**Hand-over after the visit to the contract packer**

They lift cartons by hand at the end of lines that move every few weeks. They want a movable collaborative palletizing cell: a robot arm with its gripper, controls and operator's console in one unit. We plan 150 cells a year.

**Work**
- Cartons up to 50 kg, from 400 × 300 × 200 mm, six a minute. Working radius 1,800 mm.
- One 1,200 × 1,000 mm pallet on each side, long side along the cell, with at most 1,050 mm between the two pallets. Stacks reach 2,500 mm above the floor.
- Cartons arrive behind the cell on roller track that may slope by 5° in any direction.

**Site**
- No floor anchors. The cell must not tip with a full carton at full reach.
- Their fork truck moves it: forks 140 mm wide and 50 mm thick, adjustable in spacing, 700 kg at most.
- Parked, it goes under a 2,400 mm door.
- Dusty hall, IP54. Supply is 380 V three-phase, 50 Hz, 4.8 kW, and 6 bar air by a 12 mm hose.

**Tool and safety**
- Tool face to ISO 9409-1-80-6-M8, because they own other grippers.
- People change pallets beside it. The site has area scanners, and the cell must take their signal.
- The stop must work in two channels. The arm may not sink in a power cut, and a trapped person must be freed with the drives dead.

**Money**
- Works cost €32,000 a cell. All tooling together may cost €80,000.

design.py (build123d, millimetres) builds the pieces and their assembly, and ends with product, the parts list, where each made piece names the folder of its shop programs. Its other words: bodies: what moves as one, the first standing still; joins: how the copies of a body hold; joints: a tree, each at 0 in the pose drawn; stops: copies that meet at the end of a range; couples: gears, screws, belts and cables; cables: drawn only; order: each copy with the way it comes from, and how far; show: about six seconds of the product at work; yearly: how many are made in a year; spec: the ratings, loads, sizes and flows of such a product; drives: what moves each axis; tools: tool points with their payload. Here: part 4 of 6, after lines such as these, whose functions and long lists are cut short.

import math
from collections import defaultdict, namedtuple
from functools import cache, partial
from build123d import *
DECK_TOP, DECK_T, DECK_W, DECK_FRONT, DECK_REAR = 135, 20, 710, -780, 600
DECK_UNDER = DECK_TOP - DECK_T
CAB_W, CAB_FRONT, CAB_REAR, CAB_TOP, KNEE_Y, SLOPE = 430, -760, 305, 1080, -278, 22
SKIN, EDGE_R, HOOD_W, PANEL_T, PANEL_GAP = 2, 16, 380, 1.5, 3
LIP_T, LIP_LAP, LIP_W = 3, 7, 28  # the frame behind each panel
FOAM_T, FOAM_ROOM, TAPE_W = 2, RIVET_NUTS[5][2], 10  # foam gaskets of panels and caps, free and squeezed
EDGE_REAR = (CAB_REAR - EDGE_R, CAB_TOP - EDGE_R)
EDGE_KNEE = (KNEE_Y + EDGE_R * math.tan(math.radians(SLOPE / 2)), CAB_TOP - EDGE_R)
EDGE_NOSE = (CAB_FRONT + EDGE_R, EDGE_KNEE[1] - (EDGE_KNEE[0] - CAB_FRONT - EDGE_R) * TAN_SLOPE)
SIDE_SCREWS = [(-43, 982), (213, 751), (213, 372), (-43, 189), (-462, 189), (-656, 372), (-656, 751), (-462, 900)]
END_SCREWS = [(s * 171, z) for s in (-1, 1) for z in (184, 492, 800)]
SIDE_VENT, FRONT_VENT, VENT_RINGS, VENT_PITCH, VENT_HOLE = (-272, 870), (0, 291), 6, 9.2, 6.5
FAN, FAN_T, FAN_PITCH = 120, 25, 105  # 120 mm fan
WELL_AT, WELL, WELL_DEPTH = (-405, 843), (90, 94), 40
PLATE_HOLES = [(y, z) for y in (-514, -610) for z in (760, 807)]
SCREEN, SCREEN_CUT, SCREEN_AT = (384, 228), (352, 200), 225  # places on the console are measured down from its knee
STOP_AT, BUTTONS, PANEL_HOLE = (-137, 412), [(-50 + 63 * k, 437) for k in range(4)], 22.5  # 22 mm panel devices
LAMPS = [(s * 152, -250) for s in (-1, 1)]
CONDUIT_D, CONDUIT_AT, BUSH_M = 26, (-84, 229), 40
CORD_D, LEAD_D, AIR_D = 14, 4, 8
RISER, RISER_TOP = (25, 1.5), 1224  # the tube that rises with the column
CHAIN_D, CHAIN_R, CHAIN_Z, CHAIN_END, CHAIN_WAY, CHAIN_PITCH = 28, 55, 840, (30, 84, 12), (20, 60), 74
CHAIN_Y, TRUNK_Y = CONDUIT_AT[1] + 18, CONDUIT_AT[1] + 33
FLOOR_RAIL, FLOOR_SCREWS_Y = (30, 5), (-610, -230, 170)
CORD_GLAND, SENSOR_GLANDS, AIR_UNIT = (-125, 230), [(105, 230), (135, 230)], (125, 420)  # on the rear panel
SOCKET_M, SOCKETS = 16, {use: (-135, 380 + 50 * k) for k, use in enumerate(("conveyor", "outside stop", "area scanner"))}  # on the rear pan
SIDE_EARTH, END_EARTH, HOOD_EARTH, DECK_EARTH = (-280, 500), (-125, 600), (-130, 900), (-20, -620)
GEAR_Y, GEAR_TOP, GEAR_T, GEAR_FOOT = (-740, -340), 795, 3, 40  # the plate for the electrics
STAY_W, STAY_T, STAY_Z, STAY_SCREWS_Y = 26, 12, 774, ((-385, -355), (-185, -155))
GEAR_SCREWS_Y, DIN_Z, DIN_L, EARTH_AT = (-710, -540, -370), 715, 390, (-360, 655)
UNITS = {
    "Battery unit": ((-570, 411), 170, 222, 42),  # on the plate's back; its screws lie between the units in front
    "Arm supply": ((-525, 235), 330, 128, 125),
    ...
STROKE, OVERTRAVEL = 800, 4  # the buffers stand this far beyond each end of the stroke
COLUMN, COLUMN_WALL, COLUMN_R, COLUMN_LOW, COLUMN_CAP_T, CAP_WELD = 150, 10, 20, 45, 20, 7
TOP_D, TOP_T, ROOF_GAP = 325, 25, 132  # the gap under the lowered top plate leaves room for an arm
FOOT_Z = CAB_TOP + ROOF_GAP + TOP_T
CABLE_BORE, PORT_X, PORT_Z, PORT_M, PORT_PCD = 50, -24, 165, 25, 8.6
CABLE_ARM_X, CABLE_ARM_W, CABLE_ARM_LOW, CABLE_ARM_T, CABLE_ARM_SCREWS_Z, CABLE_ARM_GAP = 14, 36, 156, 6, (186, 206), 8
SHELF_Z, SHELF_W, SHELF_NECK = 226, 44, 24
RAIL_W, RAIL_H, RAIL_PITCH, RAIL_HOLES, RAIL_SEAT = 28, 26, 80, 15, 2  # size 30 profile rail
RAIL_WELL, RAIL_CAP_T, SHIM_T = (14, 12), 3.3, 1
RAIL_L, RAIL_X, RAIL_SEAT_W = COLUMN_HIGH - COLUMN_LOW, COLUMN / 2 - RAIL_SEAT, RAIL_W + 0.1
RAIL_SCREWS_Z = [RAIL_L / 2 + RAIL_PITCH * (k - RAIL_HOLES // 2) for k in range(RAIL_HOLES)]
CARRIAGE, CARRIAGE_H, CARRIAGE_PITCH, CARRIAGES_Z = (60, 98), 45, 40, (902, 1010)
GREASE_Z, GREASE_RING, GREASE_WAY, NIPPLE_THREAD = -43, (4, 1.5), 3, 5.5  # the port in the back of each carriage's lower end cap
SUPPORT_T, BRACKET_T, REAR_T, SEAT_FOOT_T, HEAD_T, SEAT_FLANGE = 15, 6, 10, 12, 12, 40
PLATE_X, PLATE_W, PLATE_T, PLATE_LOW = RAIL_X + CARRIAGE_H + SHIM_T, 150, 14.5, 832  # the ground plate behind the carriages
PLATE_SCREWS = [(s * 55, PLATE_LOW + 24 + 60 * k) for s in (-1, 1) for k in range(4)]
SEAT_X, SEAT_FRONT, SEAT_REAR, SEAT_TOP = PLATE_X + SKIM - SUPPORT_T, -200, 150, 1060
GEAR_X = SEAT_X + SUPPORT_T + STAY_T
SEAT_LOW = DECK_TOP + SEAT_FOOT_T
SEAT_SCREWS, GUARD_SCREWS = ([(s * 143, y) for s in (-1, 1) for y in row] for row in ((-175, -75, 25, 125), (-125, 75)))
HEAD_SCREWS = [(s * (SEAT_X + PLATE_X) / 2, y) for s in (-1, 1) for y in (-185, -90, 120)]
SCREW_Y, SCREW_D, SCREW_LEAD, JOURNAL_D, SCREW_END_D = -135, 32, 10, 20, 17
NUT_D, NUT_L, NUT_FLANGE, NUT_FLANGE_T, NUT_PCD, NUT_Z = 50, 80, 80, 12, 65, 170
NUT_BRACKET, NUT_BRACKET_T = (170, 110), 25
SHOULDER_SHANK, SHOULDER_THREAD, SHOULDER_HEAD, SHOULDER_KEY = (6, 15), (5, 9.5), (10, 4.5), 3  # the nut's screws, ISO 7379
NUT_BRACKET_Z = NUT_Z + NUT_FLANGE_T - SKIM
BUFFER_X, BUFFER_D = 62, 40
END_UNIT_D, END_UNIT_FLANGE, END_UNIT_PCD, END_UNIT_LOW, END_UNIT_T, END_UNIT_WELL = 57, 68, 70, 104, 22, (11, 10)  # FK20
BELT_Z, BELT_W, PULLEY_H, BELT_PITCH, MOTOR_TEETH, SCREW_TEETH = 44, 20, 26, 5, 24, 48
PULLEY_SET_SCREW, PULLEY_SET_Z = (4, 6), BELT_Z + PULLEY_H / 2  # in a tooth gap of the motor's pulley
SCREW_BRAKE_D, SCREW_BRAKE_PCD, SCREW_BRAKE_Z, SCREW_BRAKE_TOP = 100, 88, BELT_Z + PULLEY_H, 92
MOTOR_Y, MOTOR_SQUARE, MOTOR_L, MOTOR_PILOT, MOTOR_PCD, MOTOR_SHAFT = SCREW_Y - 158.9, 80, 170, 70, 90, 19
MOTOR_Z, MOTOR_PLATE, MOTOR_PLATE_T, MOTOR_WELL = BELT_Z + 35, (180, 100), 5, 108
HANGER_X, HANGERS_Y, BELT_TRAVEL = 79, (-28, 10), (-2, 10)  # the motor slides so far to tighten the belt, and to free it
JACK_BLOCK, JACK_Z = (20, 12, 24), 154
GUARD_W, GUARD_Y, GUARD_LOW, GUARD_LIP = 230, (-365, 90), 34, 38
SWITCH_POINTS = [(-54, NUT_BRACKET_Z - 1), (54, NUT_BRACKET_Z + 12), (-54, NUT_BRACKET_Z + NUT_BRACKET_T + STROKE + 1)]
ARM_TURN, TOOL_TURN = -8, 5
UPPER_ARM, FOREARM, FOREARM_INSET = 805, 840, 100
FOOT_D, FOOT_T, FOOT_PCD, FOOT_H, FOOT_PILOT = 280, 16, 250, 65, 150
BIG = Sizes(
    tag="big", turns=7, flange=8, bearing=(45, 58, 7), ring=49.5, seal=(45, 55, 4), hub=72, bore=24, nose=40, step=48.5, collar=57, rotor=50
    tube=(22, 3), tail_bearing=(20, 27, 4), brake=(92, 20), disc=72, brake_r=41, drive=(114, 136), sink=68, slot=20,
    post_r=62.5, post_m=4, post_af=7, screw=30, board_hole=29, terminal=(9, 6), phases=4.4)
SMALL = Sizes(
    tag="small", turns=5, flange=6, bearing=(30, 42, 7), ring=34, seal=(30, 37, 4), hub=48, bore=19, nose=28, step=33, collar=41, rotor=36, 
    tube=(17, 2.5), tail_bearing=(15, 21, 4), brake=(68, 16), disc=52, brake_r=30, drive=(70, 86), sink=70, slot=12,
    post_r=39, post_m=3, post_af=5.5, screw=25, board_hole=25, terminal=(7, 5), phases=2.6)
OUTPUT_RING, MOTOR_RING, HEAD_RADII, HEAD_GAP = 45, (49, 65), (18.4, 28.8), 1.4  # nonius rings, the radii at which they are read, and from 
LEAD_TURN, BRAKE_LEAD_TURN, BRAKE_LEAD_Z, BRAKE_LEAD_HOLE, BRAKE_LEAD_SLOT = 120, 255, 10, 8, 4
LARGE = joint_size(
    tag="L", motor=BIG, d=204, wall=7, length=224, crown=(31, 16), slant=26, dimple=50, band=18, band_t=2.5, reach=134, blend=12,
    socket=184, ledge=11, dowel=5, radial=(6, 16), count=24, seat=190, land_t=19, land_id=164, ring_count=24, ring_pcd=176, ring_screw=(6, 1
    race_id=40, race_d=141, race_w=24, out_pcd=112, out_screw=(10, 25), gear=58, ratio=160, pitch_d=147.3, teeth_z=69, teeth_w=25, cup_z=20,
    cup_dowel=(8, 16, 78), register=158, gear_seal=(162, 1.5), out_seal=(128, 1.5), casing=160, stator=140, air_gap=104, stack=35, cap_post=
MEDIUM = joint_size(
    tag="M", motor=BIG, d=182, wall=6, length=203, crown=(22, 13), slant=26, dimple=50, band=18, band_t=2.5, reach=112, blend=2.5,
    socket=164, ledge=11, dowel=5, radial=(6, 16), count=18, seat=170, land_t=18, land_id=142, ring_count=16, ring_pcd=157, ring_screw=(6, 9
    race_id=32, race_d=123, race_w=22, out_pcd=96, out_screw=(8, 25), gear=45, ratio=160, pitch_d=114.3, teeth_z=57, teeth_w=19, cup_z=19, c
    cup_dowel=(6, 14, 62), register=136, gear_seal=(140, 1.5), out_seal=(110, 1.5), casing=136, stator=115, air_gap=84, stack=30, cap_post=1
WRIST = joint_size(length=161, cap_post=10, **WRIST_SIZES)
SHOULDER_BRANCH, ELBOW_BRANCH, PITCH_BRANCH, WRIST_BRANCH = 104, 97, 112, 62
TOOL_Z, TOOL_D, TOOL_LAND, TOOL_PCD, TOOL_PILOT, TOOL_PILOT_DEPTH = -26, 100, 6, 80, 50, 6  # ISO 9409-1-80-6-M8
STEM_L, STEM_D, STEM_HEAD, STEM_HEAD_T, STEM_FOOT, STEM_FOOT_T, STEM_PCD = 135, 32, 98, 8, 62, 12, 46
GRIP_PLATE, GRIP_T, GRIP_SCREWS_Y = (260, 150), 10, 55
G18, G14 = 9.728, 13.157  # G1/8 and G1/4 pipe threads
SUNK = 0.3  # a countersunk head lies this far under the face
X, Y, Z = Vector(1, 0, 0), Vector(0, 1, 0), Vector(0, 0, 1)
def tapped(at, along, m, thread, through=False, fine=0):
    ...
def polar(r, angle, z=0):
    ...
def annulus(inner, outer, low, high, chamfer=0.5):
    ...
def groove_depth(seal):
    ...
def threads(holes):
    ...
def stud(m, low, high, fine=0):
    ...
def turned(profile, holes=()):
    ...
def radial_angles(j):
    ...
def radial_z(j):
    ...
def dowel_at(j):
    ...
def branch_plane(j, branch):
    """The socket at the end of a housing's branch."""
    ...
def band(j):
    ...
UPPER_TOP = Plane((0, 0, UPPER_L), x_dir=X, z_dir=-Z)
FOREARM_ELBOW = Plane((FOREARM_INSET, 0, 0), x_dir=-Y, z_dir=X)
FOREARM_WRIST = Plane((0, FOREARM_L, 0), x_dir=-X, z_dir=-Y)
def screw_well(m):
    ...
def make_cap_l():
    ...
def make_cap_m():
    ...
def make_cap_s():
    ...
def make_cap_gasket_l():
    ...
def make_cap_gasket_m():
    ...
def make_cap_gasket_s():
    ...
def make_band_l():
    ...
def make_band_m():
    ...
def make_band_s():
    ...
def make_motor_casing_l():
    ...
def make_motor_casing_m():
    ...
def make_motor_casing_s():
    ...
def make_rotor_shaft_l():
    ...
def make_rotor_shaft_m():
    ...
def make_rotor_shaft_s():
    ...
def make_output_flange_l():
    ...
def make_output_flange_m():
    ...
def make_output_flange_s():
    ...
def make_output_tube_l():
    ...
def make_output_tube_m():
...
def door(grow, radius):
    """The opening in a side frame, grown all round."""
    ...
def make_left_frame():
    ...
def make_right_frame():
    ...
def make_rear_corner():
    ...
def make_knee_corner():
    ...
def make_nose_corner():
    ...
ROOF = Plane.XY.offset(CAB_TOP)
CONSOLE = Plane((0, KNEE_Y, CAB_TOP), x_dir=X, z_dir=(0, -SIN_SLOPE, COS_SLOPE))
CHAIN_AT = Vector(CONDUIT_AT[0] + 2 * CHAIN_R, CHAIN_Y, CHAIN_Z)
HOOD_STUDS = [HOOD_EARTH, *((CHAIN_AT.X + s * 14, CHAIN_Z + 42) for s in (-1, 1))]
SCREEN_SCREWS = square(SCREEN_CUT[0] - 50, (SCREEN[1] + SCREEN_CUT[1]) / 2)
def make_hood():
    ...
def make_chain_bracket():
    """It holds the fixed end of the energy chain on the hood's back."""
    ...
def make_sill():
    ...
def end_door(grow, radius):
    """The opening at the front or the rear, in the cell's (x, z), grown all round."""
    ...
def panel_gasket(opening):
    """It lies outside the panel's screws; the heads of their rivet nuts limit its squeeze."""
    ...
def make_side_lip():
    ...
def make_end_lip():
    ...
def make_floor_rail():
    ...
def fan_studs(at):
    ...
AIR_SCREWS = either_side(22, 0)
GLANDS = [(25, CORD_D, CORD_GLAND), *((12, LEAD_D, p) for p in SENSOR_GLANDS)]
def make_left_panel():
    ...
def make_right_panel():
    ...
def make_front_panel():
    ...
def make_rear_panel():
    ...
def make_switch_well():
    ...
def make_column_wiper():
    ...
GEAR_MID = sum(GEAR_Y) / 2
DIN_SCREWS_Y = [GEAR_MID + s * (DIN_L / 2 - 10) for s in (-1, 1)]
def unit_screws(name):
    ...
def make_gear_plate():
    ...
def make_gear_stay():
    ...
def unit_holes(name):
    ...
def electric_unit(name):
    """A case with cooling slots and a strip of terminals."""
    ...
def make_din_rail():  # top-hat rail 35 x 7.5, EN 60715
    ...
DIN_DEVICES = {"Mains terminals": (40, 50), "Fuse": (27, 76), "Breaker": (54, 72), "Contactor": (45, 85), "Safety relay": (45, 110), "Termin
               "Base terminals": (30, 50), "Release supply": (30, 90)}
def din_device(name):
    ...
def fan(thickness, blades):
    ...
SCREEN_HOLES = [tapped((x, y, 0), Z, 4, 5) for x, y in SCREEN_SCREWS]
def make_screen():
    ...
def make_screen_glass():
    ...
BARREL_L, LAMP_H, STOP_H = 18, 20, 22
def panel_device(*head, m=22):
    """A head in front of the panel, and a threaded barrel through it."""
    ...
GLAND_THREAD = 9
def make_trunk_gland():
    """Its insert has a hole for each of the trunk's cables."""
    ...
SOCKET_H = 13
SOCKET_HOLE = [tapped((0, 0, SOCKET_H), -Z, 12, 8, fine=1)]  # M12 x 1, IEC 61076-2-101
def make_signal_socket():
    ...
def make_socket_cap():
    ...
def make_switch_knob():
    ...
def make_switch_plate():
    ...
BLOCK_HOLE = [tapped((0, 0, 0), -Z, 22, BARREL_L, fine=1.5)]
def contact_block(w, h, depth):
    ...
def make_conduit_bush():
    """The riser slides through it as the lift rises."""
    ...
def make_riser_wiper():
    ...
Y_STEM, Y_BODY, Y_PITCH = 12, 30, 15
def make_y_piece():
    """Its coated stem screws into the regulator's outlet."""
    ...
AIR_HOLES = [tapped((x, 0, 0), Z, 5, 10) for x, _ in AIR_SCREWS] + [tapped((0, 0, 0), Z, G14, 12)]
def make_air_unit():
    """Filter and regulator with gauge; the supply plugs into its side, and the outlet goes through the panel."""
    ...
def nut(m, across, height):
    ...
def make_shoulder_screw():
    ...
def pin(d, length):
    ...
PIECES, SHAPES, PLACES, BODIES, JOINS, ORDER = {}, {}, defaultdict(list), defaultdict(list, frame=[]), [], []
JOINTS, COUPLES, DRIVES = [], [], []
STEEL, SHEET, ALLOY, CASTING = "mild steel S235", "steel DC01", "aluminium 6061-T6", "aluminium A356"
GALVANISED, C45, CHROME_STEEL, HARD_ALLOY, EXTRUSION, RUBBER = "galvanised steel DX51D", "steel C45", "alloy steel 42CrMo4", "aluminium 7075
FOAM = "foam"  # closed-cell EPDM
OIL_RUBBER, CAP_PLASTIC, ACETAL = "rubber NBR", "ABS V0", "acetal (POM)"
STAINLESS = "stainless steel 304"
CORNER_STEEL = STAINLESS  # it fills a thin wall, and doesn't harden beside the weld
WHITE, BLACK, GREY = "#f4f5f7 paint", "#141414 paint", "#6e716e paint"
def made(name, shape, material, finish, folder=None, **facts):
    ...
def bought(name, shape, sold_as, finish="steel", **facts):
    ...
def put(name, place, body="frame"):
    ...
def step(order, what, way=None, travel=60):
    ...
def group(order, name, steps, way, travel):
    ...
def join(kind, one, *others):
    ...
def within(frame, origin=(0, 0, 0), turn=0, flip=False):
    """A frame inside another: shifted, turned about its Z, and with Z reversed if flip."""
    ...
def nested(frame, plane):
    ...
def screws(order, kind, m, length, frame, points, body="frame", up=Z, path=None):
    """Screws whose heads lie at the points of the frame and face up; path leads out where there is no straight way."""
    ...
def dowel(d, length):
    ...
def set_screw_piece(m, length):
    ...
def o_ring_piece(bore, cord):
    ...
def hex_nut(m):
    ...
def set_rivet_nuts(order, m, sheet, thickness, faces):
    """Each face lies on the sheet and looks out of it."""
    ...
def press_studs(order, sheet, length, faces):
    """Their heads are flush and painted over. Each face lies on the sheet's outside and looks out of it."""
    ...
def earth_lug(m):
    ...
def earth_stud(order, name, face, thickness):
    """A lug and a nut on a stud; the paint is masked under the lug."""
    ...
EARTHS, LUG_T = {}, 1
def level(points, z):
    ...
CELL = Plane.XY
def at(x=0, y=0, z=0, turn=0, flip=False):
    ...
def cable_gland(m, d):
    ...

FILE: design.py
def lay_out_lift():
    seat = []
    step(seat, foot := put(made("Seat foot", make_seat_foot, STEEL, BLACK), at(z=DECK_TOP)))
    supports = [put(made(name, shape, STEEL, BLACK), Plane.YZ.offset(s * SEAT_X)) for s, name, shape in ((-1, "Left rail support", make_left_rail_support), (1, "Rail support", make_rail_support))]
    step(seat, supports, Z)
    brackets = [put(made("Front bracket", make_front_bracket, STEEL, BLACK, threads=threads(SWITCH_HOLES)), Plane.XZ.offset(-SEAT_FRONT - BRACKET_T)),
                put(made("Rear bracket", make_rear_bracket, STEEL, BLACK), Plane.XZ.offset(-SEAT_REAR))]
    step(seat, brackets[0], -Y)
    step(seat, brackets[1], Y)
    join("weld", foot, *supports, *brackets)  # MIG fillets
    for bracket in brackets:
        join("weld", bracket, *supports)

    sold_as = "fixed bearing unit FK20 with two angular contact bearings"
    step(ORDER, [put(bought("End bearing housing", make_end_bearing_housing, sold_as, "blackened steel", grams=850), at(0, SCREW_Y, DECK_TOP)),
                 put(bought("End bearing core", make_end_bearing_core, sold_as, grams=250), at(0, SCREW_Y, DECK_TOP), "ball screw")], Z)
    screws(ORDER, "Cap screw", 6, 20, CELL, level(END_UNIT_SCREWS, END_UNIT_TOP - END_UNIT_WELL[1]))
    for name, height in (("Lower buffer", LOW_BUFFER), ("Upper buffer", HIGH_BUFFER)):
        bought(name, lambda height=height: buffer(height), f"polyurethane buffer {BUFFER_D} x {height}, 95 Shore A, with an M8 stud", "black rubber", material="TPU", threads=stud(8, -12, 0))
    step(ORDER, [put("Lower buffer", at(x, y, DECK_TOP)) for x, y in either_side(BUFFER_X, SCREW_Y)], Z)
    group(ORDER, "seat", seat, Z, 100)
    screws(ORDER, "Cap screw", 12, 30, CELL, level(SEAT_SCREWS, SEAT_LOW))

    column = []
    step(column, tube := put(made("Column", make_column, STEEL, BLACK), at(z=COLUMN_LOW), "column"))
    step(column, cap := put(made("Column cap", make_column_cap, STEEL, BLACK), at(z=FOOT_Z - TOP_T - COLUMN_CAP_T), "column"), Z)
    step(column, arm := put(made("Nut bracket", make_nut_bracket, STEEL, BLACK), at(0, SCREW_Y, NUT_BRACKET_Z), "column"), -Y)
    join("weld", tube, cap, arm)  # MIG fillets of 7 mm; seats and threads are cut afterwards
    sold_as = f"profile rail guide HGH30CA, rail {RAIL_L} mm with two carriages, greased from the back"
    bought("Rail", make_rail, sold_as, grams=5140)
    bought("Rail cap", make_rail_cap, "press-in cap C8 for a profile rail", "black plastic", material="acetal (POM)")
    bought("Carriage", make_carriage, sold_as, grams=880, threads=threads(CARRIAGE_HOLES))
    for turn in (0, 180):
        face = within(at(turn=turn), (RAIL_X, 0, 0))
        step(column, rail := put("Rail", face.offset(COLUMN_LOW), "column"), face.x_dir)
        screws(column, "Cap screw", 8, 25, face, [(RAIL_H - RAIL_WELL[1], 0, COLUMN_LOW + z) for z in RAIL_SCREWS_Z], "column", X)
        step(column, caps := [put("Rail cap", nested(face, Plane((RAIL_H, 0, COLUMN_LOW + z), z_dir=X)), "column") for z in RAIL_SCREWS_Z], face.x_dir, 10)
        join("press", rail, *caps)
        step(column, [put("Carriage", face.offset(z)) for z in CARRIAGES_Z], Z, 380)
    bought("Trunk gland", make_trunk_gland, f"cable gland M{PORT_M} x 1.5 with an insert for three cables", "black plastic", material="PA6", threads=stud(PORT_M, -GLAND_THREAD, 0, 1.5))
    step(column, put("Trunk gland", PORT, "column"), Y, 20)
    sold_as = f"ball screw {SCREW_D} x {SCREW_LEAD}, class C5, with flange nut and machined ends"
    screw = put(bought("Ball screw", make_ball_screw, sold_as, grams=5650, threads=stud(20, SCREW_BRAKE_TOP, END_UNIT_LOW + 1, 1) + threads(SHAFT_END_HOLE)), at(0, SCREW_Y), "ball screw")
    ball_nut = put(bought("Ball nut", make_ball_nut, sold_as, grams=950), at(0, SCREW_Y, NUT_Z), "column")
    step(column, put(made("Slip washer", make_slip_washer, ACETAL, "white plastic"), at(0, SCREW_Y, NUT_Z + NUT_FLANGE_T), "column"), -Z)
    step(column, [screw, ball_nut], -Z, 950)
    # The shoulder screws seat on the bracket: they keep the nut from turning and from dropping, and leave it free sideways.
    (d, length), (m, thread) = SHOULDER_SHANK, SHOULDER_THREAD
    bought("Shoulder screw", make_shoulder_screw, f"shoulder screw ISO 7379, {d} x {length}, M{m}", "blackened steel", threads=stud(m, -length - thread, -length))
    step(column, [put("Shoulder screw", at(p.X, SCREW_Y + p.Y, NUT_BRACKET_Z + NUT_SEAT_DEPTH - length, flip=True), "column") for p in NUT_SCREWS], -Z, 30)
    group(ORDER, "column", column, Z, 1050)
    bought("Shim", make_shim, f"laminated shim {CARRIAGE[0]} x {CARRIAGE[1]} x {SHIM_T}, to peel", material="stainless steel 304")
    bought("Grease nipple", make_grease_nipple, "grease nipple DIN 71412 A, M6 x 1", "zinc steel", threads=stud(6, -NIPPLE_THREAD, 0))
    for s in (-1, 1):
        side = Plane((s * PLATE_X, 0, 0), x_dir=s * Y, z_dir=s * X)
        step(ORDER, [put(o_ring_piece(*GREASE_RING), within(side, (0, z + GREASE_Z, -SHIM_T - groove_depth(GREASE_RING) / 2))) for z in CARRIAGES_Z], s * X, 20)
        step(ORDER, [put("Shim", within(side, (0, z, -SHIM_T))) for z in CARRIAGES_Z], s * X, 20)
        step(ORDER, put(made("Carriage plate", make_carriage_plate, STEEL, "blackened steel"), side), s * X, 20)
        screws(ORDER, "Cap screw", 10, 25, side, level(PLATE_SCREWS, PLATE_T))
        screws(ORDER, "Cap screw", 8, 25, side, level(CARRIAGE_SCREWS, PLATE_T))
        step(ORDER, [put("Grease nipple", within(side, (0, z + GREASE_Z, PLATE_T))) for z in CARRIAGES_Z], s * X, 20)  # they face the side panels' openings
    riser, moving_end = [], at(CONDUIT_AT[0], CHAIN_Y, SHELF_Z)
    step(riser, bracket := put(made("Cable arm", make_cable_arm, STAINLESS, "stainless steel"), at(CABLE_ARM_X), "column"))
    step(riser, shelf := put(made("Chain shelf", make_chain_shelf, STAINLESS, "stainless steel"), at(z=SHELF_Z), "column"), Z)
    step(riser, pipe := put(made("Riser", make_riser, STAINLESS, "stainless steel"), at(*CONDUIT_AT, RISER_LOW), "column"), Z)
    join("weld", shelf, bracket, pipe)  # TIG
    bought("Chain end", make_chain_end, f"end bracket with strain relief of an energy chain {CHAIN_WAY[0]} x {CHAIN_WAY[1]} inside, with separators, radius {CHAIN_R}", "black plastic",
           material="PA6-GF30", threads=threads(CHAIN_END_HOLES))
    step(riser, put("Chain end", moving_end, "column"), -Z, 20)
    screws(riser, "Cap screw", 4, 16, moving_end, level(CHAIN_SCREWS, CABLE_ARM_T), "column")
    group(ORDER, "riser", riser, Y, 120)
    screws(ORDER, "Cap screw", 8, 16, CELL, [(CABLE_ARM_X, COLUMN / 2 + CABLE_ARM_T, z) for z in CABLE_ARM_SCREWS_Z], "column", Y)
    bought("Lock nut", lambda: nut(20, 30, LOCK_NUT_H), "bearing lock nut M20 x 1, with a set screw", threads=threads([tapped((0, 0, 0), Z, 20, LOCK_NUT_H, True, 1)]))
    step(ORDER, put("Lock nut", at(0, SCREW_Y, END_UNIT_LOW - LOCK_NUT_H), "ball screw"), -Z)

    head = []
    step(head, head_plate := put(made("Head plate", make_head_plate, STEEL, BLACK), at(z=SEAT_TOP)))
    step(head, [put("Upper buffer", at(x, y, SEAT_TOP, flip=True)) for x, y in either_side(BUFFER_X, SCREW_Y)], -Z)
    group(ORDER, "head", head, Z, 240)
    screws(ORDER, "Button screw", 8, 25, CELL, level(HEAD_SCREWS, SEAT_TOP + HEAD_T))
    inner, outer = (put(bought(f"Top bearing {ring}", lambda ring=ring: bearing_ring(TOP_BEARING, 28.6, ring == "outer"), "ball bearing 6204-2RS, 20 x 47 x 14"), at(0, SCREW_Y, SEAT_TOP), body)
                    for ring, body in (("inner", "ball screw"), ("outer", "frame")))
    step(ORDER, [inner, outer], Z)
    join("press", inner, screw)
    join("press", outer, head_plate)
    bought("Lift switch", lambda: turned([(0, -45), (6, -45), (6, 0, 0.5), (0, 0)]), "inductive proximity switch M12 x 1, 24 V, range 4 mm", "brass", grams=25, threads=stud(12, -45, -1, 1))
    step(ORDER, [put("Lift switch", Plane((x, SWITCH_TIP_Y, z), z_dir=Y)) for x, z in SWITCH_POINTS], -Y)
    bought("Switch nut", lambda: nut(12, 17, 4), "thin lock nut M12 x 1", "brass", threads=threads([tapped((0, 0, 0), Z, 12, 4, True, 1)]))
    step(ORDER, [put("Switch nut", Plane((x, SEAT_FRONT, z), z_dir=-Y)) for x, z in SWITCH_POINTS], -Y, 40)

    def fit_key(order, d, y, z, shaft, body):
        size = KEYS[d]
        bought(f"Key {size}", partial(parallel_key, size), f"parallel key DIN 6885 {size} x {size} x {KEY_L}")
        step(order, key := put(f"Key {size}", at(d / 2 - 0.5, y, z), body), X, 8)
        join("press", shaft, key)

    def fit_pulley(order, name, teeth, bore, y, shaft, body, holes=()):
        """A key drives it, and a washer and screw retain it; on a shaft without a shoulder a set screw holds it too."""
        fit_key(order, bore, y, PULLEY_KEY_Z, shaft, body)
        bought(name, partial(pulley, teeth, bore, holes), f"timing pulley HTD 5M, {teeth} teeth, bore {bore} with keyway", "aluminium", material=ALLOY, threads=threads(holes))
        step(order, wheel := put(name, at(0, y), body), -Z, 35)
        bought("End washer", lambda: turned(annulus(6.4, 25, 0, END_WASHER_T, 0.2)), f"washer 6.4 x 25 x {END_WASHER_T}", "zinc steel")
        step(order, put("End washer", under := at(0, y, BELT_Z - END_WASHER_T), body), -Z, 10)
        screws(order, "Button screw", 6, 12, under, [(0, 0, 0)], body, -Z)
        if holes:
            step(order, put(set_screw_piece(*PULLEY_SET_SCREW), Plane((0, y + bore / 2 + PULLEY_SET_SCREW[1], PULLEY_SET_Z), z_dir=Y), body), Y, 15)
        return wheel

    fit_key(ORDER, SCREW_END_D, SCREW_Y, BRAKE_KEY_Z, screw, "ball screw")
    bought("Spacer", lambda: turned(annulus(5.3, 10, 0, DECK_UNDER - SCREW_BRAKE_TOP)), f"steel spacer sleeve 5.3 x 10 x {DECK_UNDER - SCREW_BRAKE_TOP}", "zinc steel")
    step(ORDER, [put("Spacer", at(x, y, SCREW_BRAKE_TOP)) for x, y in SCREW_BRAKE_SCREWS], -Z)
    sold_as = "spring-applied brake 24 V 14 W, 8 N m, with encoder"
    step(ORDER, [put(bought("Screw brake", make_screw_brake, sold_as, "blackened steel", grams=850), at(0, SCREW_Y)),
                 put(bought("Screw brake hub", make_screw_brake_hub, sold_as, grams=150), at(0, SCREW_Y), "ball screw")], -Z)
    screws(ORDER, "Cap screw", 5, 55, CELL, level(SCREW_BRAKE_SCREWS, SCREW_BRAKE_Z + 1 + screw_well(5)[1]), up=-Z)
    big_wheel = fit_pulley(ORDER, "Screw pulley", SCREW_TEETH, SCREW_END_D, SCREW_Y, screw, "ball screw")

    motor, sold_as = [], "servo motor 80 mm, 230 V 750 W, 2.4 N m, with encoder and 24 V brake"
    step(motor, cradle := put(made("Motor plate", make_motor_plate, STEEL, BLACK), at(0, MOTOR_Y)))
    jacks = either_side(HANGER_X - 2, MOTOR_Y + (MOTOR_PLATE[1] - JACK_BLOCK[1]) / 2 - 6)
    step(motor, blocks := [put(made("Jack block", make_jack_block, STEEL, BLACK), at(x, y, DECK_TOP + MOTOR_PLATE_T)) for x, y in jacks], Z)
    join("weld", cradle, *blocks)
    case = put(bought("Lift motor", make_lift_motor, sold_as, "black paint", grams=3000, threads=threads(MOTOR_HOLES)), at(0, MOTOR_Y))
    shaft = put(bought("Lift motor shaft", make_lift_motor_shaft, sold_as, grams=700, threads=threads(SHAFT_END_HOLE)), at(0, MOTOR_Y), "lift motor")
    step(motor, [case, shaft], Z, 110)
    screws(motor, "Button screw", 6, 16, at(0, MOTOR_Y, MOTOR_Z - MOTOR_PLATE_T), MOTOR_SCREWS, up=-Z)
    wheels = [fit_pulley(motor, "Motor pulley", MOTOR_TEETH, MOTOR_SHAFT, MOTOR_Y, shaft, "lift motor", MOTOR_PULLEY_HOLE), big_wheel]
    group(ORDER, "lift motor", motor, Z, 110)
    belt = put(bought("Belt", make_belt, "toothed belt HTD 500-5M-20", "black rubber", material="rubber CR"), CELL)
    ORDER.append({"put": [belt], "in_place": "wound"})  # it goes on with the motor slid back, and the jack screws then tighten it
    screws(ORDER, "Hex bolt", 6, 70, CELL, [(x, SEAT_FRONT - 70, JACK_Z) for x, _ in jacks], up=-Y)
    screws(ORDER, "Cap screw", 8, 20, CELL, level(HANGERS, DECK_TOP + MOTOR_PLATE_T))
    guard = []
    step(guard, tray := put(made("Belt guard", make_belt_guard, SHEET, BLACK), at(0, GUARD_MID)))
    step(guard, end := put("Guard end", Plane.XZ.offset(-GUARD_Y[0])), -Y)
    join("weld", tray, end)
    step(guard, nuts := [put(bought("Clinch nut M6", make_clinch_nut, "CLINCH M6", "zinc steel"), at(x, y, DECK_UNDER - SKIN, flip=True)) for x, y in GUARD_SCREWS], -Z, 10)
    join("press", tray, *nuts)
    group(ORDER, "guard", guard, -Y, GUARD["width"] + 20)
    screws(ORDER, "Cap screw", 6, 40, CELL, level(GUARD_SCREWS, SEAT_LOW))

    JOINTS.extend([{"name": "lift", "type": "slide", "on": "frame", "moves": "column", "at": [0, 0, CARRIAGES_Z[0]], "axis": Z, "range": [-OVERTRAVEL, STROKE + OVERTRAVEL]},
                   {"name": "ball screw", "type": "hinge", "on": "frame", "moves": "ball screw", "at": [0, SCREW_Y, DECK_TOP], "axis": Z},
                   {"name": "lift motor", "type": "hinge", "on": "frame", "moves": "lift motor", "at": [0, MOTOR_Y, MOTOR_Z], "axis": Z}])
    COUPLES.extend([{"follows": "ball screw", "drive": "lift", "ratio": -360 / SCREW_LEAD, "between": [screw, ball_nut], "unit": True},
                    {"follows": "lift motor", "drive": "ball screw", "between": wheels, "belt": belt}])
    # 2.4 N m, 2:1 and a lead of 10 give 2,550 N at 85%; the drive limits the peak.
    # Under the lowered top plate there is room for an arm but not for a head, so the controller lowers the last 170 mm at a creep, with its force limited.
    DRIVES.append({"joint": "lift", "by": [case, shaft], "rated": 2550, "peak": 4000, "speed": 100, "brake": True})


SWITCH_TIP_Y = -COLUMN / 2 - NUT_BRACKET[1] - 2
PORT = Plane((PORT_X, COLUMN / 2, PORT_Z), x_dir=X, z_dir=Y)

# ---------------------------------------------------------------- Cabinet and electrics
GEAR_FACE = Plane((GEAR_X, 0, 0), x_dir=-Y, z_dir=-X)
DIN_ORDER = ["Release supply", "Mains terminals", "Breaker", "Contactor", "Contactor", "Safety relay", "Terminal block", "Fuse", "Base terminals"]
DIN_ROW = [(name, GEAR_MID - DIN_L / 2 + 2 + sum(DIN_DEVICES[before][0] + 1 for before in DIN_ORDER[:k]) + DIN_DEVICES[name][0] / 2) for k, name in enumerate(DIN_ORDER)]
ELECTRICS = {
    "Arm supply": ("three-phase power supply 380 V to 48 V 85 A with braking shunt", 6500),
    "Robot controller": ("robot control box 24 V 60 W with CAN FD master and a two-channel speed monitor", 5500),
    "Lift drive": ("servo drive 230 V 750 W with safe torque off, two encoder inputs and two brake outputs", 1500),
    "IO box": ("control box 24 V with 16 inputs and 16 outputs", 1500),
    "Control supply": ("power supply 230 V to 24 V 20 A", 1300),
    "Battery unit": ("battery back-up 24 V 20 A with charger and 100 Wh LiFePO4 battery, switches off after 20 minutes", 1800),
    "Release supply": ("DC converter 24 V to 48 V 60 W, with rail clip", 220),
    "Breaker": ("circuit breaker C16, 400 V, three poles and neutral, with rail clip", 380),
    "Contactor": ("four-pole contactor 400 V 18 A, coil 24 V, with mirror contact and rail clip", 480),
    "Safety relay": ("two-channel safety relay 24 V with inputs for stop button, outside stop and area scanner, two instant and six delayed contacts, with rail clip", 380),
    "Mains terminals": ("terminals 400 V for three phases, neutral and earth, with rail clip", 110),
    "Terminal block": ("terminals 24 V with a 2 A or 4 A fuse in each way, with rail clip", 160),
    "Fuse": ("fuse 14 x 51, 50 A, in a holder with rail clip", 100),
    "Base terminals": ("terminals 48 V, two of 16 mm2, two for the bus and two with a 1 A and a 2 A fuse, with rail clip", 120),
}


def lay_out_electrics():
    step(ORDER, put(made("Gear plate", make_gear_plate, GALVANISED, "zinc steel"), at(0, GEAR_MID)), Z)
    screws(ORDER, "Cap screw", 8, 16, CELL, level(GEAR_SCREWS, DECK_TOP + GEAR_T))
    step(ORDER, put(made("Gear stay", make_gear_stay, STEEL, BLACK), Plane.YZ.offset(GEAR_X - STAY_T)), Z)
    screws(ORDER, "Cap screw", 8, 12, CELL, [(GEAR_X + GEAR_T, y, STAY_Z) for y in STAY_SCREWS_Y[0]], up=X)
    screws(ORDER, "Cap screw", 8, 25, CELL, [(GEAR_X, y, STAY_Z) for y in STAY_SCREWS_Y[1]], up=X)
    EARTHS["Deck"] = lug = at(*DECK_EARTH, DECK_TOP)
    step(ORDER, put(earth_lug(6), lug), Z)
    screws(ORDER, "Cap screw", 6, 12, lug, [(0, 0, LUG_T)])
    for name, ((y, z), *_) in UNITS.items():
        sold_as, grams = ELECTRICS[name]
        bought(name, lambda name=name: electric_unit(name), sold_as, "aluminium" if "supply" in name else "dark grey paint", grams=grams, threads=threads(unit_holes(name)))
        unit = within(GEAR_FACE, (-y, z, -GEAR_T), 180, True) if name == "Battery unit" else within(GEAR_FACE, (-y, z, 0))
        step(ORDER, put(name, unit), unit.z_dir)
        screws(ORDER, "Cap screw", 5, 10, unit, level(unit_screws(name), -GEAR_T), up=-Z)
    step(ORDER, rail := put(bought("DIN rail", make_din_rail, f"top-hat rail EN 60715 35 x 7.5, {DIN_L} long", "zinc steel"), within(GEAR_FACE, (-GEAR_MID, DIN_Z, 0))), -X)
    screws(ORDER, "Button screw", 5, 10, GEAR_FACE, [(-y, DIN_Z, 1) for y in DIN_SCREWS_Y])
    step(ORDER, [put(hex_nut(5), within(GEAR_FACE, (-y, DIN_Z, -GEAR_T), flip=True)) for y in DIN_SCREWS_Y], X, 15)
    EARTHS["Gear plate"] = lug = within(GEAR_FACE, (-EARTH_AT[0], EARTH_AT[1], 0))
    step(ORDER, put(earth_lug(6), lug), -X)
    screws(ORDER, "Cap screw", 6, 12, lug, [(0, 0, LUG_T)])
    step(ORDER, put(hex_nut(6), within(lug, (0, 0, -GEAR_T), flip=True)), X, 15)
    for name, y in reversed(DIN_ROW):
        sold_as, grams = ELECTRICS[name]
        bought(name, lambda name=name: din_device(name), sold_as, "#e0b400 plastic" if name == "Safety relay" else "light grey plastic", material="PA6-GF30 V0", grams=grams)
        step(ORDER, device := put(name, within(GEAR_FACE, (-y, DIN_Z, 0))), -Y, DIN_L)
        join("clamp", device, rail)


def panel_nut(order, face, thickness, m=22):
    name = bought(f"Panel nut M{m}", lambda: nut(m, m + 6, 6), f"plastic lock nut M{m} x 1.5", "black plastic", material="PA6", threads=threads([tapped((0, 0, 0), Z, m, 6, True, 1.5)]))
    step(order, put(name, face.offset(-thickness - 6)), -face.z_dir, 25)


def panel_part(name, shape, sold_as, finish, grams):
    return bought(name, shape, sold_as, finish, material="PC V0", grams=grams, threads=stud(22, -BARREL_L, 0, 1.5))

def lay_out_cabinet():
    shell, half = [], CAB_W / 2
    step(shell, hood := put(made("Hood", make_hood, SHEET, GREY), CELL))
    sills = [put(made("Sill", make_sill, SHEET, GREY), Plane.XZ.offset(-y)) for y in (CAB_FRONT + SKIN, CAB_REAR)]
    frames, lips = [], {}
    for s, name, shape in ((-1, "Left frame", make_left_frame), (1, "Right frame", make_right_frame)):
        side, x = [], -half if s < 0 else half - SKIN
        step(side, frame := put(made(name, shape, SHEET, GREY), Plane.YZ.offset(x)))
        step(side, lip := put(made("Side lip", make_side_lip, SHEET, GREY), Plane.YZ.offset(x + SKIN if s < 0 else x - LIP_T)), -s * X)
        step(side, rail := put(made("Floor rail", make_floor_rail, STEEL, GREY), at(s * FLOOR_X, 0, DECK_TOP)), -s * X)
        lips[name.split()[0]] = lip
        join("weld", frame, lip, rail, hood, *sills)  # the lip is spot welded, the seams are TIG welded and ground flush
        for corner_name, shape, (y, z), toward in (("Rear corner", make_rear_corner, EDGE_REAR, 45), ("Knee corner", make_knee_corner, EDGE_KNEE, 90 + SLOPE / 2),
                                                   ("Nose corner", make_nose_corner, EDGE_NOSE, 135 + SLOPE / 2)):
            out = Plane.YZ.from_local_coords(polar(1, toward))
            step(side, filler := put(made(corner_name, shape, CORNER_STEEL, GREY), Plane((s * half, y, z), x_dir=out, z_dir=-s * X)), out, 20)
            join("weld", frame, filler)
        group(shell, name.lower(), side, s * X, 60)
        frames.append(frame)
    step(shell, sills, -Z, 40)
    for name, y, way in (("Front", CAB_FRONT + SKIN + LIP_T, Y), ("Rear", CAB_REAR - SKIN, -Y)):
        step(shell, lip := put(made("End lip", make_end_lip, SHEET, GREY), Plane.XZ.offset(-y)), way, 20)
        join("weld", lip, hood, *frames)
        lips[name] = lip
    faces = [Plane((x, CAB_REAR, z), x_dir=X, z_dir=Y) for x, z in HOOD_STUDS]
    press_studs(shell, hood, 10, faces)
    earth_stud(shell, "Hood", faces[0], SKIN)
    anchor = []
    step(anchor, put(made("Chain bracket", make_chain_bracket, GALVANISED, "zinc steel"), at(CHAIN_AT.X)))
    step(anchor, put("Chain end", shelf := at(*CHAIN_AT)), -Z, 20)
    screws(anchor, "Cap screw", 4, 12, shelf, level(CHAIN_SCREWS, GEAR_T))
    group(shell, "chain anchor", anchor, -Y, 15)
    step(shell, [put(hex_nut(4), within(face, (0, 0, -SKIN - GEAR_T), flip=True)) for face in faces[1:]], -Y, 15)

    sold_as, screen = "15.6 inch touch panel 24 V 25 W, IP65 front, with its gasket", within(CONSOLE, (0, -SCREEN_AT, 0))
    step(shell, [put(bought("Screen", make_screen, sold_as, "black plastic", material="PC-ABS V0", grams=2900, threads=threads(SCREEN_HOLES)), screen),
                 put(bought("Screen glass", make_screen_glass, sold_as, "#3c4247 plastic", material="glass", grams=340), screen)], screen.z_dir)
    join("glue", "Screen-1", "Screen glass-1")
    screws(shell, "Cap screw", 4, 6, screen, level(SCREEN_SCREWS, -SKIN), up=-Z)
    sold_as, face = "latching mushroom head 40 mm for a 22 mm hole, turn to release", within(CONSOLE, (STOP_AT[0], -STOP_AT[1], 0))
    panel_part("Stop collar", lambda: panel_device((15, 0), (15, 8), (11, 10), (11, STOP_H)), sold_as, "chrome", 30)
    bought("Stop mushroom", lambda: turned([(0, 0), (12, 0), (20, 8), (20, 17), (15, 22), (0, 24)]), sold_as, "#d81e28 plastic", material="PC V0", grams=15)
    step(shell, [put("Stop collar", face), put("Stop mushroom", face.offset(STOP_H))], face.z_dir, 30)
    bought("Stop contacts", lambda: contact_block(36, 44, 48), "emergency stop contact block with two NC contacts 24 V", "black plastic", material="PA6-GF30 V0", grams=40, threads=threads(BLOCK_HOLE))
    step(shell, put("Stop contacts", face.offset(-SKIN)), -face.z_dir, 25)
    panel_part("Button", lambda: panel_device((12.5, 0), (12.5, 1), (11, 2), (9, 2), (9, 1.5)), "flush push button 22 mm with two NO contacts, 48 V 2 A", "stainless steel", 25)
    for x, down in BUTTONS:
        step(shell, put("Button", face := within(CONSOLE, (x, -down, 0))), face.z_dir, 30)
        panel_nut(shell, face, SKIN)
    sold_as = "signal lamp 22 mm, 24 V 1 W"
    panel_part("Lamp base", lambda: panel_device((21, 0), (21, LAMP_H - 2), (19, LAMP_H)), sold_as, "black plastic", 40)
    bought("Lamp dome", lambda: turned([(0, 0), (15, 0), (15, 10), (12, 16), (6, 19), (0, 20)]), sold_as, "#e8e8e8 plastic", material="PC", grams=10)
    for x, y in LAMPS:
        step(shell, [put("Lamp base", face := at(x, y, CAB_TOP)), put("Lamp dome", face.offset(LAMP_H))], Z, 30)
        panel_nut(shell, face, SKIN)
    sold_as, face = f"lead-through bush M{BUSH_M} x 1.5 with a wiper for {RISER[0]} mm tube", at(*CONDUIT_AT, CAB_TOP)
    step(shell, [put(bought("Conduit bush", make_conduit_bush, sold_as, "black plastic", material="PA6", threads=stud(BUSH_M, -12, 0, 1.5)), face),
                 put(bought("Riser wiper", make_riser_wiper, sold_as, "black rubber", material=OIL_RUBBER), face)], Z, 20)
    panel_nut(shell, face, SKIN, BUSH_M)
    step(shell, wiper := put(made("Column wiper", make_column_wiper, OIL_RUBBER, "black rubber"), ROOF), Z, 20)
    join("glue", hood, wiper)
    group(ORDER, "cabinet", shell, Z, 1120)  # it is set on a bead of sealant, which is not drawn
    for s in (-1, 1):
        screws(ORDER, "Cap screw", 8, 20, CELL, [(s * FLOOR_X, y, DECK_TOP + FLOOR_RAIL[1]) for y in FLOOR_SCREWS_Y], path=[Z * 90, X * s * 60])

    bought("Fan", lambda: fan(FAN_T, True), "filter fan 120 x 120 x 25, 24 V 4 W", "black plastic", material="PBT-GF30 V0", grams=190)
    bought("Air filter", lambda: fan(FAN_T, False), "inlet filter 120 x 120 with mat", "black plastic", material="ABS", grams=80)
    for name, opening in (("Side gasket", door), ("End gasket", end_door)):
        bought(name, lambda opening=opening: panel_gasket(opening), f"self-adhesive EPDM foam tape {TAPE_W} x {FOAM_T}, cut to length", "black rubber", material=FOAM)
    # Each panel: the face of its lip, whether that plane looks out, its screws, its vent, what lies behind the vent, and its short studs, of which the first is for the earth
    panels = [("Left panel", make_left_panel, Plane.YZ.offset(SKIN - half), False, SIDE_SCREWS, SIDE_VENT, "Fan", PLATE_HOLES),
              ("Right panel", make_right_panel, Plane.YZ.offset(half - SKIN), True, SIDE_SCREWS, SIDE_VENT, "Fan", [SIDE_EARTH]),
              ("Front panel", make_front_panel, Plane.XZ.offset(-CAB_FRONT - SKIN), True, END_SCREWS, FRONT_VENT, "Air filter", [END_EARTH]),
              ("Rear panel", make_rear_panel, Plane.XZ.offset(SKIN - CAB_REAR), False, END_SCREWS, None, None, [END_EARTH])]
    for name, shape, seat, faces_out, points, vent_at, behind, studs in panels:
        steps, out, lip = [], seat.z_dir * (1 if faces_out else -1), lips[name.split()[0]]
        plane = seat.offset(FOAM_ROOM if faces_out else -FOAM_ROOM - PANEL_T)
        set_rivet_nuts(ORDER, 5, lip, LIP_T, [within(seat, (*p, 0), flip=not faces_out) for p in points])
        step(ORDER, tape := put("Side gasket" if points is SIDE_SCREWS else "End gasket", seat.offset(0 if faces_out else -FOAM_T)), out, 10)
        join("glue", lip, tape)

        def outside(point):
            return within(plane, (*point, PANEL_T * faces_out), flip=not faces_out)

        step(steps, sheet := put(made(name, shape, SHEET, GREY), plane))
        press_studs(steps, sheet, 10, [outside(p) for p in studs])
        earth_stud(steps, name, outside(studs[0]), PANEL_T)
        if name == "Left panel":
            step(steps, well := put(made("Switch well", make_switch_well, SHEET, BLACK), floor := outside(WELL_AT).offset(-PANEL_T - WELL_DEPTH)), -out)
            join("weld", sheet, well)  # all round, and its corners too
            sold_as = "rotary operator for a main switch, 22 mm"
            step(steps, [put(panel_part("Switch plate", make_switch_plate, sold_as, "#d9b21e plastic", 30), floor.offset(PANEL_T)),
                         put(bought("Switch knob", make_switch_knob, sold_as, "#d81e28 plastic", material="PC V0", grams=20), floor.offset(PANEL_T + 5))], out)
            bought("Main switch", lambda: contact_block(56, 66, 62), "four-pole main switch 400 V 25 A", "black plastic", material="PA6-GF30 V0", grams=180, threads=threads(BLOCK_HOLE))
            step(steps, put("Main switch", floor), -out, 25)
        if vent_at:
            press_studs(steps, sheet, FAN_T + 10, [outside(p) for p in fan_studs(vent_at)])
            step(steps, put(behind, within(outside(vent_at), (0, 0, -PANEL_T), flip=True)), -out)
            step(steps, [put(hex_nut(4), within(outside(p), (0, 0, -PANEL_T - FAN_T), flip=True)) for p in fan_studs(vent_at)], -out, 15)
        else:
            for m, d, point in GLANDS:
                step(steps, put(cable_gland(m, d), outside(point)), out, 25)
                panel_nut(steps, outside(point), PANEL_T, m)
            bought("Signal socket", make_signal_socket, f"panel socket M12, eight poles, 30 V 2 A, IP67, with an M{SOCKET_M} x 1.5 thread and leads", "chrome", material="brass C360", grams=30,
                   threads=stud(SOCKET_M, -BARREL_L, 0, 1.5) + threads(SOCKET_HOLE))
            bought("Socket cap", make_socket_cap, "sealing cap for an M12 socket", "black plastic", material="PA6", threads=stud(12, -6, 0, 1))
            for point in SOCKETS.values():
                step(steps, put("Signal socket", outside(point)), out, 25)
                panel_nut(steps, outside(point), PANEL_T, SOCKET_M)
                step(steps, put("Socket cap", outside(point).offset(SOCKET_H)), out, 15)
            bought("Air unit", make_air_unit, "air filter-regulator 10 bar with gauge, 12 mm push-in inlet and G1/4 outlet", "light grey plastic", grams=600, threads=threads(AIR_HOLES))
            step(steps, put("Air unit", within(outside(AIR_UNIT), turn=180)), out)
            screws(steps, "Cap screw", 5, 10, outside(AIR_UNIT), level(AIR_SCREWS, -PANEL_T), up=-Z)
            bought("Y piece", make_y_piece, f"push-in Y, G1/4 to two {AIR_D} mm tubes", "black plastic", material="PBT-GF30", grams=20, threads=stud(G14, 0, Y_STEM))
            step(steps, put("Y piece", outside(AIR_UNIT).offset(-PANEL_T - 2)), -out, 30)
        group(ORDER, name.lower(), steps, out, 130)
        screws(ORDER, "Button screw", 5, 12, plane, level(points, PANEL_T * faces_out), up=Z if faces_out else -Z)
    bought("Mains plug", make_mains_plug, "five-pole round mains plug 400 V 20 A, 34 mm", "white plastic", material="PA6", grams=150)
    step(ORDER, plug := put("Mains plug", PLUG), Z)
    join("rests", plug, "Deck-1")


PLUG = Plane((-312, 400, DECK_TOP + 17), z_dir=polar(1, 75))

# ---------------------------------------------------------------- Arm
# A housing's frame has its Z toward the cap and its X along the branch; a socket's frame has its Z out of the mouth.
ARM = at(z=FOOT_Z + FOOT_H, turn=ARM_TURN)
J1 = ARM
J2_SOCKET = nested(J1, branch_plane(LARGE, SHOULDER_BRANCH))
J2 = J2_SOCKET
UPPER = nested(J2, branch_plane(LARGE, SHOULDER_BRANCH))
J3 = nested(nested(UPPER, UPPER_TOP), Plane(branch_plane(MEDIUM, ELBOW_BRANCH).location.inverse()))
FORE = Plane(J3.origin - ARM.x_dir * FOREARM_INSET, x_dir=ARM.x_dir, z_dir=Z)
J3_SOCKET = nested(FORE, FOREARM_ELBOW)
J4 = nested(nested(FORE, FOREARM_WRIST), Plane(branch_plane(WRIST, PITCH_BRANCH).location.inverse()))
J4_SOCKET = J4
J5 = nested(J4_SOCKET, Plane(branch_plane(WRIST, WRIST_BRANCH).location.inverse()))
J5_SOCKET = within(J5, turn=-90)
J6 = nested(J5_SOCKET, Plane(branch_plane(WRIST, WRIST_BRANCH).location.inverse()))
J6_SOCKET = Plane(J6.origin, x_dir=polar(1, ARM_TURN + TOOL_TURN), z_dir=Z)
TOOL = J6_SOCKET.offset(TOOL_Z)
GRIP = TOOL.offset(-STEM_L - GRIP_T)

MOTOR_RATINGS = {"L": "48 V 2.6 kW, 10.5 N m", "M": "48 V 2 kW, 6.3 N m", "S": "48 V 500 W, 1.4 N m"}
BRAKE_RATINGS = {"L": "18 W, 16 N m", "M": "12 W, 8 N m", "S": "8 W, 3 N m"}
GEAR_RATINGS = {"L": "repeated peak 2,390 N m", "M": "repeated peak 1,150 N m", "S": "repeated peak 460 N m"}
RACE_RATINGS = {"L": "static 80 kN", "M": "static 60 kN", "S": "static 25 kN"}
BALL_BEARINGS = {(45, 58, 7): 6809, (30, 42, 7): 6806, (20, 27, 4): 6704, (15, 21, 4): 6702}
# Masses, estimated from catalogue parts of these sizes: circular spline, flexspline, wave generator, inner and outer race, stator, rotor, brake, its disc
JOINT_GRAMS = {"L": (1950, 450, 2200, 2200, 2000, 2100, 1100, 700, 90), "M": (1650, 250, 1000, 1600, 1600, 1350, 650, 620, 90), "S": (440, 130, 350, 560, 540, 400, 130, 270, 45)}


def list_made_joint_pieces():
    sizes, motors = [j.tag for j in (LARGE, MEDIUM, WRIST)], [BIG.tag, SMALL.tag]
    for name, tags, shapes, material, finish in (
            ("Cap", sizes, (make_cap_l, make_cap_m, make_cap_s), CAP_PLASTIC, "#101012 plastic"),
            ("Cap gasket", sizes, (make_cap_gasket_l, make_cap_gasket_m, make_cap_gasket_s), FOAM, "black rubber"),
            ("Band", sizes, (make_band_l, make_band_m, make_band_s), RUBBER, "#101012 rubber"),
            ("Motor casing", sizes, (make_motor_casing_l, make_motor_casing_m, make_motor_casing_s), ALLOY, "aluminium"),
            ("Rotor shaft", sizes, (make_rotor_shaft_l, make_rotor_shaft_m, make_rotor_shaft_s), CHROME_STEEL, "steel"),
            ("Output flange", sizes, (make_output_flange_l, make_output_flange_m, make_output_flange_s), C45, "blackened steel"),
            ("Output tube", sizes, (make_output_tube_l, make_output_tube_m, make_output_tube_s), ALLOY, "aluminium"),
            ("Gear case", sizes, (make_gear_case_l, make_gear_case_m, make_gear_case_s), ALLOY, "aluminium"),
            ("End shield", sizes, (make_end_shield_l, make_end_shield_m, make_end_shield_s), ALLOY, "aluminium"),
            ("Drive casing", motors, (make_drive_casing_big, make_drive_casing_small), ALLOY, "aluminium"),
            ("Heat pad", motors, (make_heat_pad_big, make_heat_pad_small), "silicone", "grey rubber"),
            ("Drive board", motors, (make_drive_board_big, make_drive_board_small), "FR4", "green plastic")):
        for tag, shape in zip(tags, shapes):
            made(f"{name} {tag}", shape, material, finish)


def list_bought_joint_pieces(j):
    m, t, big = j.motor, j.tag, j.motor is BIG
    grams = JOINT_GRAMS[t]
    # Cup and teeth are those of the high-torque catalogue series; the circular spline's flange is ordered to suit the housing.
    sold_as = f"strain wave reducer size {j.gear}, {j.ratio}:1, cup type, {GEAR_RATINGS[t]}"
    bought(f"Circular spline {t}", lambda: circular_spline(j), sold_as, grams=grams[0])
    bought(f"Flexspline {t}", lambda: flexspline(j), sold_as, grams=grams[1])
    bought(f"Wave generator {t}", lambda: wave_generator(j), sold_as, grams=grams[2])
    sold_as = f"sealed crossed roller output bearing {j.race_id} x {j.seat} x {j.race_w}, {RACE_RATINGS[t]}"
    bought(f"Inner race {t}", lambda: inner_race(j), sold_as, grams=grams[3], threads=threads(inner_race_holes(j)))
    bought(f"Outer race {t}", lambda: outer_race(j), sold_as, grams=grams[4])
    d, length, _ = j.cup_dowel
    bought(f"Gear dowel {t}", partial(pin, d, length), f"hardened dowel pin ISO 8734, {d} m6 x {length}", material="bearing steel 100Cr6")
    sold_as = f"frameless torque motor {j.stator} x {j.stack}, {MOTOR_RATINGS[t]}"
    bought(f"Stator {t}", lambda: stator(j), sold_as, "copper", grams=grams[5])
    bought(f"Rotor {t}", lambda: motor_rotor(j), sold_as, "blackened steel", grams=grams[6])
    sold_as = f"spring-applied brake 48 V {BRAKE_RATINGS[t]}"
    bought(f"Brake {t}", lambda: brake_body(m), sold_as, "blackened steel", grams=grams[7])
    bought(f"Brake disc {t}", lambda: brake_disc(j), sold_as, grams=grams[8])
    for name, size, split_d, rings in (("Bearing", m.bearing, m.ring, (14, 26) if big else (10, 16)), ("Tube bearing", m.tail_bearing, m.tail_bearing[0] + 2.8, (2, 4) if big else (1, 2))):
        sold_as = "ball bearing {}-2RS, {} x {} x {}".format(BALL_BEARINGS[size], *size)
        for outer, ring in enumerate(("inner", "outer")):
            bought(f"{name} {ring} {m.tag}", partial(bearing_ring, size, split_d, outer), sold_as, grams=rings[outer])
    for d in (m.nose, m.bearing[0]):
        bought(f"Retaining ring {d}", partial(retaining_ring, m, d), f"spiral retaining ring for a {d} mm shaft", material="spring steel", flexible=True)
    bought(f"Wave spring {m.tag}", lambda: wave_spring(m), f"wave spring washer for a {m.bearing[1]} mm bearing, free height 3", material="spring steel")
    bought(f"Lead bush {m.tag}", lambda: lead_bush(m), f"slit rubber grommet for an {BRAKE_LEAD_HOLE} mm hole in a {(m.drive[1] - m.drive[0]) // 2} mm wall", "black rubber", material=RUBBER)
    bought(f"Lip seal {m.tag}", lambda: lip_seal(m), "radial shaft seal {} x {} x {}".format(*m.seal), "black rubber", material=OIL_RUBBER)
    for name, shape, hole, d, pairs, weight in (("Motor", motor_ring, motor_ring_hole, MOTOR_RING[1], 64, 55), ("Output", output_ring, output_ring_hole, OUTPUT_RING, 32, 20)):
        bought(f"{name} encoder ring {m.tag}", partial(shape, m), f"magnetic nonius ring {d} mm, {pairs} and {pairs - 1} pole pairs, on a {m.tag} hub", "dark grey plastic",
               material=ALLOY, grams=weight, threads=threads(hole(m)))


def post_piece(m, length):
    return bought(f"Post M{m.post_m}x{length}", lambda: post(m, length), f"hexagon spacer M{m.post_m} x {length}, male and female", "brass", material="brass C360",
                  threads=stud(m.post_m, -POST_STUD, 0) + threads(post_hole(m, length)))


def fit_dowel(order, j, socket, holder, body):
    step(order, placed := put(dowel(j.dowel, 2 * j.dowel), within(socket, dowel_at(j) - Z * j.dowel), body), socket.z_dir, 25)
    join("press", placed, holder)


def close_socket(order, j, socket, body, finish=None):
    """The ring of radial screws, and the band over it."""
    for angle in radial_angles(j):
        screws(order, "Sunk screw", *j.radial, socket, [polar(j.lip / 2 - SUNK, angle, radial_z(j))], body, polar(1, angle))
    name = made(f"White band {j.tag}", lambda: band(j), RUBBER, "#f4f5f7 rubber", f"band_{j.tag.lower()}") if finish else f"Band {j.tag}"
    order.append({"put": [put(name, socket, body)], "in_place": "opened"})  # it is closed, and is stretched over the link into its groove
